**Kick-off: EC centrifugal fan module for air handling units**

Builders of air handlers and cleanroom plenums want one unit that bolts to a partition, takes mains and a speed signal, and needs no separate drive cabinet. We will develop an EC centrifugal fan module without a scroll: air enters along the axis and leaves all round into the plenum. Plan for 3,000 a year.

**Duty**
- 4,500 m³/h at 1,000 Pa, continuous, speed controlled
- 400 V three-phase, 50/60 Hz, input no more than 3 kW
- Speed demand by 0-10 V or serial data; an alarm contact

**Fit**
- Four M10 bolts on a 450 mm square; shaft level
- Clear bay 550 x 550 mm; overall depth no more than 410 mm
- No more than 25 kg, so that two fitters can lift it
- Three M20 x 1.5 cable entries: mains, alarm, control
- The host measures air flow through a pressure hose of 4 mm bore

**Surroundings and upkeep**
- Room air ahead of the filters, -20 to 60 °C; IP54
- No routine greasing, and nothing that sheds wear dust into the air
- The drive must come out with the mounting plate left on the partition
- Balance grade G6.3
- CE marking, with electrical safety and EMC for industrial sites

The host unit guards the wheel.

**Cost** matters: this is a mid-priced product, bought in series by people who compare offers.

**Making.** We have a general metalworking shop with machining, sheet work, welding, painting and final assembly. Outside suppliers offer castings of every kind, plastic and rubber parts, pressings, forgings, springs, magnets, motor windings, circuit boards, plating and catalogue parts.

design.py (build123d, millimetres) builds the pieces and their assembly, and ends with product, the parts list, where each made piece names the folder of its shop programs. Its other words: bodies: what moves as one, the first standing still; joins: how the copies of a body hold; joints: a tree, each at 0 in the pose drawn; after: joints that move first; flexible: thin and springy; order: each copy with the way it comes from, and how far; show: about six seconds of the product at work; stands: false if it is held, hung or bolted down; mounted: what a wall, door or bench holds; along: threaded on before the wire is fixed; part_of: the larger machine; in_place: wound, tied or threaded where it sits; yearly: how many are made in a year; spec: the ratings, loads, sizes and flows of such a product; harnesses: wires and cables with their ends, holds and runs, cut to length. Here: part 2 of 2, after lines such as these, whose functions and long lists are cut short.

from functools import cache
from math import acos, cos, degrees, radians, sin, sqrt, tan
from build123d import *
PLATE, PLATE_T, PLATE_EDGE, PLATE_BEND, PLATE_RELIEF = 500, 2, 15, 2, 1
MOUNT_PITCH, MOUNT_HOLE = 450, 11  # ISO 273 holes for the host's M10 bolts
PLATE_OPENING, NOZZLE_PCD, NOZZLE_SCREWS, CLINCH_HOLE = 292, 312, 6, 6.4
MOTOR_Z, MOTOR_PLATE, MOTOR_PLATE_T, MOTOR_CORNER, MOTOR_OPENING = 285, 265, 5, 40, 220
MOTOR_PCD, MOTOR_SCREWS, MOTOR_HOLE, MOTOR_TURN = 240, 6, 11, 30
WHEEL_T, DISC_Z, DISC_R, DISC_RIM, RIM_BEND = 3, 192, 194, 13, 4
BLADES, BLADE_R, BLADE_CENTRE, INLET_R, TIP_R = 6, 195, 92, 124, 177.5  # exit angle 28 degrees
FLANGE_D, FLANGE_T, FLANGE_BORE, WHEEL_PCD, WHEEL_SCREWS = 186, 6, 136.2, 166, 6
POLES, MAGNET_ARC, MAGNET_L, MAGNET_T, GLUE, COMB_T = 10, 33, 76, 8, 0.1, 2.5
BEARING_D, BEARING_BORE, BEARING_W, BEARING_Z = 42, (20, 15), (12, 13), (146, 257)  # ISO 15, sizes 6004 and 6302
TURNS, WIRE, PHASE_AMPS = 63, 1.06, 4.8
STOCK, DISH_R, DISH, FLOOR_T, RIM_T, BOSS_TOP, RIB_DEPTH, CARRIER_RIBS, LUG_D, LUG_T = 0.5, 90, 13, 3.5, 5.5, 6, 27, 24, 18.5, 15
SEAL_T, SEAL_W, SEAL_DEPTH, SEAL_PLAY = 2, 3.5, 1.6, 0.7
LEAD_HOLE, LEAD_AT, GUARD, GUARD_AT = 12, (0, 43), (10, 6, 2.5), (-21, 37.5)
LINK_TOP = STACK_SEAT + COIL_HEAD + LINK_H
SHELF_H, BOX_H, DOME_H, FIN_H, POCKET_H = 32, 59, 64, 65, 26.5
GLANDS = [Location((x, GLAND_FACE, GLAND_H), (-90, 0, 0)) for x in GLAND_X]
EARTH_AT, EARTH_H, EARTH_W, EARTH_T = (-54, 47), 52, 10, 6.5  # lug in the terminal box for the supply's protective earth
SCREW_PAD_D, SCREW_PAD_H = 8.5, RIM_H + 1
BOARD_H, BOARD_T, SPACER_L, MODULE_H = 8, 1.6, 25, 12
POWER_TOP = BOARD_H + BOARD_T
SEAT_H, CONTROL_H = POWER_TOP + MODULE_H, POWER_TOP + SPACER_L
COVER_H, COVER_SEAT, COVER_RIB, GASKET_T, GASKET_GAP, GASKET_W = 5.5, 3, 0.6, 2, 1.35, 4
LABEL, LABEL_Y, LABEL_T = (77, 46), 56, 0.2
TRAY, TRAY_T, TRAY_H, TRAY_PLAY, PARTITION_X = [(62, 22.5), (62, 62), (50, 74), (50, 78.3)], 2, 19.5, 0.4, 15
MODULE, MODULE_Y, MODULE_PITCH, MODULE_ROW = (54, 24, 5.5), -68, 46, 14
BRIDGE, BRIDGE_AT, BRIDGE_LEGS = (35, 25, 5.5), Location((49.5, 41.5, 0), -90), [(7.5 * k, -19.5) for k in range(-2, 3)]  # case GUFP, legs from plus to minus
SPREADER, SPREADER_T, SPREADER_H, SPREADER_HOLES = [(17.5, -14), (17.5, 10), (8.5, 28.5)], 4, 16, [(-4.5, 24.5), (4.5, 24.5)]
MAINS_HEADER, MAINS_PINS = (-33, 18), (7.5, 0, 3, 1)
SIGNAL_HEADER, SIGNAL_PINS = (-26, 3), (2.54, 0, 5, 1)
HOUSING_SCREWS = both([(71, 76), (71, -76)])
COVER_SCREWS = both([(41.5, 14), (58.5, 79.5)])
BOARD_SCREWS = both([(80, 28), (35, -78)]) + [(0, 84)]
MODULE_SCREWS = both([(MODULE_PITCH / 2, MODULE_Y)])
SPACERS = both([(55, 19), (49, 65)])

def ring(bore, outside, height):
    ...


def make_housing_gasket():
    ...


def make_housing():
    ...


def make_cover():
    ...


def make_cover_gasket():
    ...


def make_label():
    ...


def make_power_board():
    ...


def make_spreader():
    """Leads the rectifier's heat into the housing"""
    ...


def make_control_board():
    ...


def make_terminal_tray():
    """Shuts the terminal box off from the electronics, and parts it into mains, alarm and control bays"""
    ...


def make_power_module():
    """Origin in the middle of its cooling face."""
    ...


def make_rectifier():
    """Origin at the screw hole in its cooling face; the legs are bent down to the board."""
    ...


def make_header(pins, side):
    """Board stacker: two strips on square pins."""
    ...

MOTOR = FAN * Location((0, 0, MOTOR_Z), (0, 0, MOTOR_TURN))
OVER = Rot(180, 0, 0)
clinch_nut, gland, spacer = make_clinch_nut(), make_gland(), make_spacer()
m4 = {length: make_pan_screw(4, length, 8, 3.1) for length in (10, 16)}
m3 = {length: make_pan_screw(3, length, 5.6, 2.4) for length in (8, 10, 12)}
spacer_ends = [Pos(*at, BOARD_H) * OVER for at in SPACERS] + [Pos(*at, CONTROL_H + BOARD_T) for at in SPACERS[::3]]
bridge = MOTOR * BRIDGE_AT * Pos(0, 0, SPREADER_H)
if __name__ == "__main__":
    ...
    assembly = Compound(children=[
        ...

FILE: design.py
        MOTOR * Pos(*EARTH_AT, EARTH_H + 0.8) * ring(4.3, 9, 0.5),  # Earth washer-1
        MOTOR * Pos(*EARTH_AT, EARTH_H + 1.3) * m4[10],  # Earth screw-1
        MOTOR * Pos(0, 0, -SEAL_DEPTH) * make_housing_gasket(),  # Housing gasket-1
        MOTOR * make_housing(),  # Electronics housing-1
        *[MOTOR * Pos(*at, SCREW_PAD_H) * m4[16] for at in HOUSING_SCREWS],  # Housing screw
        MOTOR * Pos(0, 0, BOARD_H) * make_power_board(),  # Power board-1
        *[MOTOR * Pos(*at, BOARD_H) * OVER * m3[8] for at in BOARD_SCREWS],  # Board screw
        MOTOR * Pos(0, MODULE_Y, SEAT_H) * make_power_module(),  # Power module-1
        *[MOTOR * Pos(*at, SEAT_H - MODULE[2]) * OVER * m3[12] for at in MODULE_SCREWS],  # Module screw
        bridge * make_rectifier(),  # Rectifier-1
        bridge * Pos(0, 0, -BRIDGE[2]) * OVER * m3[10],  # Rectifier screw-1
        bridge * make_spreader(),  # Heat spreader-1
        *[bridge * Pos(at) * OVER * m3[10] for at in SPREADER_HOLES],  # Spreader screw
        MOTOR * Pos(0, 0, CONTROL_H) * make_control_board(),  # Control board-1
        MOTOR * Pos(*MAINS_HEADER, POWER_TOP) * make_header(MAINS_PINS, 1.1),  # Mains header-1
        MOTOR * Pos(*SIGNAL_HEADER, POWER_TOP) * make_header(SIGNAL_PINS, 0.6),  # Signal header-1
        *[MOTOR * Pos(*at, POWER_TOP) * spacer for at in SPACERS],  # Spacer
        *[MOTOR * at * m3[8] for at in spacer_ends],  # Spacer screw
        MOTOR * Pos(0, 0, CONTROL_H + BOARD_T) * make_terminal_tray(),  # Terminal tray-1
        *[MOTOR * Pos(*at, CONTROL_H + BOARD_T + TRAY_T) * m3[10] for at in SPACERS[1:3]],  # Tray screw
        *[MOTOR * at * gland for at in GLANDS],  # Cable gland
        MOTOR * Pos(0, 0, BOX_H) * make_cover_gasket(),  # Cover gasket-1
        MOTOR * Pos(0, 0, BOX_H) * make_cover(),  # Terminal cover-1
        *[MOTOR * Pos(*at, BOX_H + COVER_SEAT) * m4[10] for at in COVER_SCREWS],  # Cover screw
        MOTOR * Pos(0, LABEL_Y, BOX_H + COVER_H) * make_label(),  # Label-1
    ])


def every(name, last, first=1):
    return [f"{name}-{k}" for k in range(first, last + 1)]


def made(folder, material, finish, **more):
    return {"folder": folder, "material": material, "finish": finish, **more}


def thread(male, d, pitch, start, end):
    return [{"male": male, "d": d, "pitch": pitch, "from": [0, 0, start], "to": [0, 0, end]}]


def put(copies, way, travel):
    return {"put": [copies] if isinstance(copies, str) else copies, "from": way, "travel": travel}


def on_motor(x, y, z):
    return list((MOTOR * Pos(x, y, z)).position)


FRONT, BACK = [0, -1, 0], [0, 1, 0]  # the motor's side, the inlet's side
ACROSS, GLAND_WAY, PIN_WAY = list(MOTOR.x_axis.direction), list(MOTOR.y_axis.direction), list(-MOTOR.y_axis.direction)
BLADE_COPIES, MAGNET_COPIES = every("Impeller blade", BLADES), every("Magnet", POLES)
INNER_RINGS, OUTER_RINGS = ([f"Bearing {side} ring-1", f"Locating bearing {side} ring-1"] for side in ("inner", "outer"))
CLIPS_ON_DISC, CLIPS_ON_SHROUD = every("Short balance clip", 2) + every("Long balance clip", 2), every("Long balance clip", 6, 3)

product = {
    "name": "EC centrifugal fan module",
    "yearly": 3000,
    "part_of": "air handling unit",
    "stands": False,
    "mounted": ["Nozzle plate-1"],
    "pieces": {
        "Nozzle plate": made("nozzle_plate", "galvanised steel DX51D", "zinc steel"),
        "Inlet nozzle": made("inlet_nozzle", "galvanised steel DX51D", "zinc steel"),
        "Hoop": made("hoop", "mild steel S235", "black paint"),
        "Foot insert": made("foot_insert", "mild steel S235", "black paint"),
        "Motor plate": made("motor_plate", "mild steel S235", "black paint"),
        "Back disc": made("back_disc", "aluminium 5083", "aluminium"),
        "Impeller blade": made("impeller_blade", "aluminium 5083", "aluminium"),
        "Shroud": made("shroud", "aluminium 5083", "aluminium"),
        "Rotor cup": made("rotor_cup", "steel DC01", "black paint"),
        "Rotor flange": made("rotor_flange", "mild steel S235", "black paint"),
        "Rotor hub": made("rotor_hub", "structural steel S355", "black paint"),
        "Shaft": made("shaft", "steel C45", "steel"),
        "Magnet": made("magnet", "ceramic ferrite magnet", "dark grey ferrite"),
        "Magnet comb": made("magnet_comb", "PA6-GF30", "black plastic"),
        "Stator stack": made("stator_stack", "electrical steel M270-35A", "steel"),
        "Insulator": made("insulator", "PA6-GF30 V0", "white plastic"),
        "Winding": made("winding", "copper winding", "copper"),
        "Stator carrier": made("stator_carrier", "aluminium A380", "aluminium"),
        "Electronics housing": made("electronics_housing", "aluminium A380", "aluminium"),
        "Terminal cover": made("terminal_cover", "aluminium A380", "aluminium"),
        "Terminal tray": made("terminal_tray", "PC V0", "grey plastic"),
        "Cover gasket": made("cover_gasket", "foam", "black rubber"),  # closed-cell EPDM, squeezed by a third; drawn at its free thickness
        "Housing gasket": made("housing_gasket", "rubber EPDM", "black rubber"),  # squeezed by a fifth; drawn at its free thickness
        "Liner": made("liner", "polyester film", "white plastic"),
        "Label": made("label", "polyester film", "white plastic"),
        "Heat spreader": made("heat_spreader", "aluminium 5052-H32", "aluminium"),
        "Power board": made("power_board", "FR4", "green plastic"),
        "Control board": made("control_board", "FR4", "green plastic"),
        "Clinch nut": {"bought": "CLINCH M5"},
        "Nozzle screw": {"bought": "ISO7380 M5x10", "finish": "zinc steel"},
        "Nozzle washer": {"bought": "heavy washer DIN 7349 5.3 x 15 x 2", "material": "mild steel S235", "finish": "zinc steel"},
        "Tap nut": {"bought": "ISO4035 M5"},
        "Foot washer": {"bought": "large washer ISO 7093 8.4 x 24 x 2", "material": "mild steel S235", "finish": "zinc steel"},
        "Wheel washer": {"bought": "ISO7089 M6"},
        "Earth clamp washer": {"bought": "ISO7089 M4"},
        "Earth washer": {"bought": "DIN137 M4"},
        "Foot bolt": {"bought": "ISO4017 M8x16"},
        "Motor washer": {"bought": "ISO7089 M10"},
        "Motor screw": {"bought": "ISO4762 M10x20", "finish": "zinc steel"},
        "Wheel screw": {"bought": "ISO4762 M6x12", "finish": "zinc steel"},
        "Earth screw": {"bought": "ISO7045 M4x10"},  # takes the supply's earth core; the bare, turned joint faces of housing and carrier earth the motor
        "Housing screw": {"bought": "ISO7045 M4x16"},  # this and the screws below carry a locking patch, which has no join
        "Cover screw": {"bought": "ISO7045 M4x10"},
        "Board screw": {"bought": "ISO7045 M3x8"},
        "Spacer screw": {"bought": "ISO7045 M3x8"},
        "Tray screw": {"bought": "ISO7045 M3x10"},
        "Module screw": {"bought": "ISO7045 M3x12"},
        "Rectifier screw": {"bought": "ISO7045 M3x10"},
        "Spreader screw": {"bought": "ISO7045 M3x10"},
        "Bearing inner ring": {"bought": "BEARING 6004"},  # sealed, play C3; balls, cage and seals are drawn as part of the rings
        "Bearing outer ring": {"bought": "BEARING 6004"},
        "Locating bearing inner ring": {"bought": "BEARING 6302"},
        "Locating bearing outer ring": {"bought": "BEARING 6302"},
        "Preload spring": {"bought": "wave spring washer 33 x 41 x 0.5, free height 5, 130 N at 2.5", "material": "spring steel", "finish": "blackened steel", "flexible": True},
        "O-ring": {"bought": "ORING 42x1.5", "material": "rubber FKM"},
        "Circlip": {"bought": "circlip DIN 471 15 x 1", "material": "spring steel", "finish": "blackened steel", "flexible": True},
        "Bore circlip": {"bought": "circlip DIN 472 42 x 1.75", "material": "spring steel", "finish": "blackened steel", "flexible": True},
        "Thermal switch": {"bought": "winding thermal switch 150 C, normally closed, insulated, with leads", "finish": "white plastic", "grams": 1},
        "Short balance clip": {"bought": "balancing clip 0.8 g", "material": "spring steel", "finish": "blackened steel", "flexible": True},
        "Long balance clip": {"bought": "balancing clip 1.8 g", "material": "spring steel", "finish": "blackened steel", "flexible": True},
        "Sealing cap": {"bought": "end cover 42 x 7", "material": "rubber NBR", "finish": "black rubber"},  # a skin of rubber on a steel cup
        "Grommet": {"bought": "sealing grommet 3.6 x 12 x 3.5", "material": "silicone", "finish": "black rubber"},
        "Pressure tap": {"bought": "bulkhead hose nipple M5 for 4 bore", "material": "brass C360", "finish": "brass", "threads": thread(True, 5, 0.8, 0, 7)},
        "Cable gland": {"bought": "cable gland M20 x 1.5 IP68 with blanking disc", "material": "PA6", "finish": "black plastic", "grams": 10, "threads": thread(True, 20, 1.5, 0, -9)},  # its sealing ring and insert are not drawn
        "Spacer": {"bought": "hexagon spacer M3 x 25", "material": "PA6-GF30 V0", "finish": "black plastic", "threads": thread(False, 3, 0.5, 0, SPACER_L)},
        "Power module": {"bought": "three-phase IGBT power module with gate drivers 1200 V 15 A, loss 40 W", "finish": "black plastic", "grams": 18},
        "Rectifier": {"bought": "three-phase bridge rectifier 1600 V 40 A, in-line 35 x 25, loss 9 W", "finish": "black plastic", "grams": 9},
        "Mains header": {"bought": "board stacking pin header 3-way 7.5 pitch 630 V 12 A", "material": "brass C260", "finish": "black plastic", "grams": 2},  # both headers are brass pins in plastic strips
        "Signal header": {"bought": "board stacking pin header 5-way 2.54 pitch", "material": "brass C260", "finish": "black plastic", "grams": 1},
    },
    "bodies": {
        "frame": ["Nozzle plate-1"],
        "wheel": ["Back disc-1", "Shroud-1", *BLADE_COPIES, *CLIPS_ON_DISC, *CLIPS_ON_SHROUD, *every("Wheel screw", WHEEL_SCREWS), *every("Wheel washer", WHEEL_SCREWS),
                  "Rotor cup-1", "Rotor flange-1", "Rotor hub-1", "Shaft-1", *MAGNET_COPIES, "Magnet comb-1", *INNER_RINGS, "Circlip-1"],
    },
    "joins": [
        *([nut, "Nozzle plate-1", "press"] for nut in every("Clinch nut", NOZZLE_SCREWS)),
        *([hoop, "Motor plate-1", "weld"] for hoop in every("Hoop", 2)),  # MAG
        *([f"Foot insert-{k + 1}", f"Hoop-{k // 2 + 1}", "weld"] for k in range(4)),  # MAG
        *([blade, disc, "weld"] for blade in BLADE_COPIES for disc in ("Back disc-1", "Shroud-1")),  # laser
        *([clip, "Back disc-1", "clamp"] for clip in CLIPS_ON_DISC),
        *([clip, "Shroud-1", "clamp"] for clip in CLIPS_ON_SHROUD),
        ["Rotor flange-1", "Rotor cup-1", "weld"], ["Rotor hub-1", "Rotor cup-1", "weld"],  # laser
        *(["Shaft-1", part, "press"] for part in ("Rotor hub-1", *INNER_RINGS)), ["Circlip-1", "Shaft-1", "snap"], ["Bore circlip-1", "Stator carrier-1", "snap"],
        *([part, "Rotor cup-1", "glue"] for part in (*MAGNET_COPIES, "Magnet comb-1")),
        *([part, "Stator carrier-1", "press"] for part in ("Stator stack-1", "Sealing cap-1")),  # the stack with retaining compound
        ["Thermal switch-1", "Winding-1", "glue"],
        *([end, part, "glue"] for end in every("Insulator", 2) for part in ("Stator stack-1", "Winding-1")),  # impregnating varnish
        *([screw, "Rotor flange-1", "glue"] for screw in every("Wheel screw", WHEEL_SCREWS)),  # thread locker, here and on the next three lines
        *([screw, "Stator carrier-1", "glue"] for screw in every("Motor screw", MOTOR_SCREWS)),
        *([f"Foot bolt-{k + 1}", f"Foot insert-{k + 1}", "glue"] for k in range(4)),
        *([f"Nozzle screw-{k + 1}", f"Clinch nut-{k + 1}", "glue"] for k in range(NOZZLE_SCREWS)), ["Tap nut-1", "Pressure tap-1", "glue"],
        ["Grommet-1", "Stator carrier-1", "snap"], ["Liner-1", "Stator carrier-1", "glue"], ["Housing gasket-1", "Stator carrier-1", "glue"],
        ["Label-1", "Terminal cover-1", "glue"], ["Cover gasket-1", "Terminal cover-1", "glue"],  # self-adhesive
        ["Power module-1", "Power board-1", "solder"], ["Rectifier-1", "Power board-1", "solder"],  # their cooling faces lie on thermal paste
        *([header, board, "solder"] for header in ("Mains header-1", "Signal header-1") for board in ("Power board-1", "Control board-1")),
    ],
    "joints": [{"name": "spin", "type": "hinge", "on": "frame", "moves": "wheel", "at": [0, -BEARING_Z[0], PLATE / 2], "axis": FRONT}],
    "order": [
        {"group": "bracket", "steps": [{"put": ["Motor plate-1"]}, put(every("Hoop", 2), FRONT, 320), put(every("Foot insert", 4), BACK, 20)]},
        {"group": "wheel", "steps": [{"put": ["Back disc-1"]}, put(BLADE_COPIES, BACK, 20), put("Shroud-1", BACK, 60)]},
        {"group": "rotor", "steps": [
            {"put": ["Rotor cup-1"]}, put("Rotor flange-1", BACK, 90), put("Rotor hub-1", BACK, 30), put("Shaft-1", FRONT, 160),
            put("Magnet comb-1", FRONT, 120), put(MAGNET_COPIES, FRONT, 120),  # on a gluing mandrel that stops on the hub
            put([INNER_RINGS[0], OUTER_RINGS[0]], FRONT, 140)]},
        {"group": "stator", "steps": [
            {"put": ["Stator stack-1"]}, put("Insulator-1", FRONT, 20), put("Insulator-2", BACK, 20), {"put": ["Winding-1"], "in_place": "wound"},
            put("Thermal switch-1", FRONT, 10)]},
        {"group": "boards", "steps": [
            {"put": ["Power board-1"]}, put(["Power module-1", "Rectifier-1", "Mains header-1", "Signal header-1", *every("Spacer", 4)], FRONT, 60),
            put("Heat spreader-1", FRONT, 40), put("Rectifier screw-1", BACK, 20),  # the legs are soldered last, in a jig that levels the cooling faces
            put(every("Spacer screw", 4), BACK, 20), put("Control board-1", FRONT, 40), put(every("Spacer screw", 6, 5), FRONT, 30),
            put("Terminal tray-1", FRONT, 30), put(every("Tray screw", 2), FRONT, 40)]},
        {"group": "electronics", "steps": [
            {"put": ["Electronics housing-1"]}, put("@boards", BACK, 70), put(every("Module screw", 2) + every("Spreader screw", 2), BACK, 40), put(every("Board screw", 5), BACK, 30)]},
        {"group": "drive", "steps": [
            {"put": ["Stator carrier-1"]}, put("Grommet-1", FRONT, 30), put("@stator", BACK, 110),
            put("O-ring-1", BACK, 20), put("O-ring-2", FRONT, 30), put("Preload spring-1", BACK, 25), put("@rotor", BACK, 130),
            put([INNER_RINGS[1], OUTER_RINGS[1]], FRONT, 40), put(["Circlip-1", "Bore circlip-1"], FRONT, 20), put("Sealing cap-1", FRONT, 20),
            put(["Liner-1", "Housing gasket-1"], FRONT, 20), put("@electronics", FRONT, 40), put(every("Housing screw", 4), FRONT, 80),
            put("@wheel", BACK, 100), put(every("Wheel washer", WHEEL_SCREWS), BACK, 160), put(every("Wheel screw", WHEEL_SCREWS), BACK, 170),
            put(CLIPS_ON_DISC, FRONT, 15), put(CLIPS_ON_SHROUD, BACK, 15),
            put("@bracket", FRONT, 360), put(every("Motor washer", MOTOR_SCREWS), FRONT, 70), put(every("Motor screw", MOTOR_SCREWS), FRONT, 90)]},
        {"group": "nozzle", "steps": [{"put": ["Inlet nozzle-1"]}, put("Pressure tap-1", [-1, 0, 0], 25), put("Tap nut-1", [1, 0, 0], 25)]},
        {"put": ["Nozzle plate-1"]}, put(every("Clinch nut", NOZZLE_SCREWS), FRONT, 10),
        put("@drive", FRONT, 60), put(every("Foot washer", 4), BACK, 20), put(every("Foot bolt", 4), BACK, 35),
        put("@nozzle", BACK, 70),  # centred in the eye on three shims, with the fan standing as it is mounted
        put(every("Nozzle washer", NOZZLE_SCREWS), BACK, 20), put(every("Nozzle screw", NOZZLE_SCREWS), BACK, 25),
        put("Earth clamp washer-1", FRONT, 20), put("Earth washer-1", FRONT, 20), put("Earth screw-1", FRONT, 25),
        put(every("Cable gland", 3), GLAND_WAY, 30), put("Cover gasket-1", FRONT, 15), put("Terminal cover-1", FRONT, 15),
        put(every("Cover screw", 4), FRONT, 20), put("Label-1", FRONT, 10),
    ],
    "harnesses": [
        {"name": "Motor leads", "after": "Liner-1",  # the loop behind the last dab lets the housing lift a hand's width while the plugs go in
         "ends": {"coil": {"on": "Winding-1", "by": "lead", "at": on_motor(*LEAD_AT, LINK_TOP), "out": FRONT, "row": ACROSS, "pitch": 2.4},
                  "guard": {"on": "Thermal switch-1", "by": "lead", "at": on_motor(GUARD_AT[0] + GUARD[0] / 2, GUARD_AT[1], LINK_TOP + GUARD[2] / 2),
                            "out": ACROSS, "row": GLAND_WAY, "pitch": 2},
                  "inverter": {"board": "Power board-1", "ref": "J3", "fitted_in_place": True},  # both plugs are crimped on after threading
                  "monitor": {"board": "Power board-1", "ref": "J4", "fitted_in_place": True}},
         "holds": {"seal": {"by": "Grommet-1", "at": on_motor(*LEAD_AT, -DISH - 2), "along": FRONT},  # silicone fills the gaps between the leads
                   "dab": {"by": "glue", "on": "Liner-1", "at": on_motor(42, 10, 2.2 - DISH), "along": PIN_WAY},
                   "last dab": {"by": "glue", "on": "Liner-1", "at": on_motor(0, -42, 2.2 - DISH), "along": ACROSS},
                   "fork": {"at": on_motor(-66, -36, -3), "along": PIN_WAY}},
         "runs": [["coil", 16, "seal", 70, on_motor(15, 43, -3), "dab", 80, on_motor(32, -30, -10), "last dab", 90, on_motor(-50, -18, -6), "fork", 65, "inverter"],
                  ["guard", 25, "seal"], ["fork", 35, "monitor"]],
         "wires": [*([phase, f"coil.{k}", f"inverter.{2 * k}", f"0.75 mm2 {colour} PTFE 600 V", PHASE_AMPS] for k, (phase, colour) in enumerate(zip("VUW", ("black", "brown", "grey")), 1)),
                   *([net, f"guard.{k}", f"monitor.{k}", "AWG24 white PTFE 600 V", 0.01] for k, net in enumerate(("HOT", "GND"), 1))]},
    ],
    "show": [{"move": {"spin": 1800}, "seconds": 6, "steady": True}],
    "spec": {
        "volts": 400, "watts": 2680, "rpm": 3230, "ip": 54, "range_c": [-20, 60],
        "size": [PLATE, PLATE_EDGE + MOTOR_Z + FIN_H, PLATE], "grams": 20000,
        "loads": [{"joint": "spin", "newton_metres": 7.2}],
        "flows": [{"of": "air", "bar": 0.012, "in": [0, -10, PLATE / 2], "out": [0, 50 - DISC_Z, PLATE / 2 + TIP_R + 8]}],
        "mates": [["Nozzle plate-1", f"holes {MOUNT_PITCH}"]],
    },
}
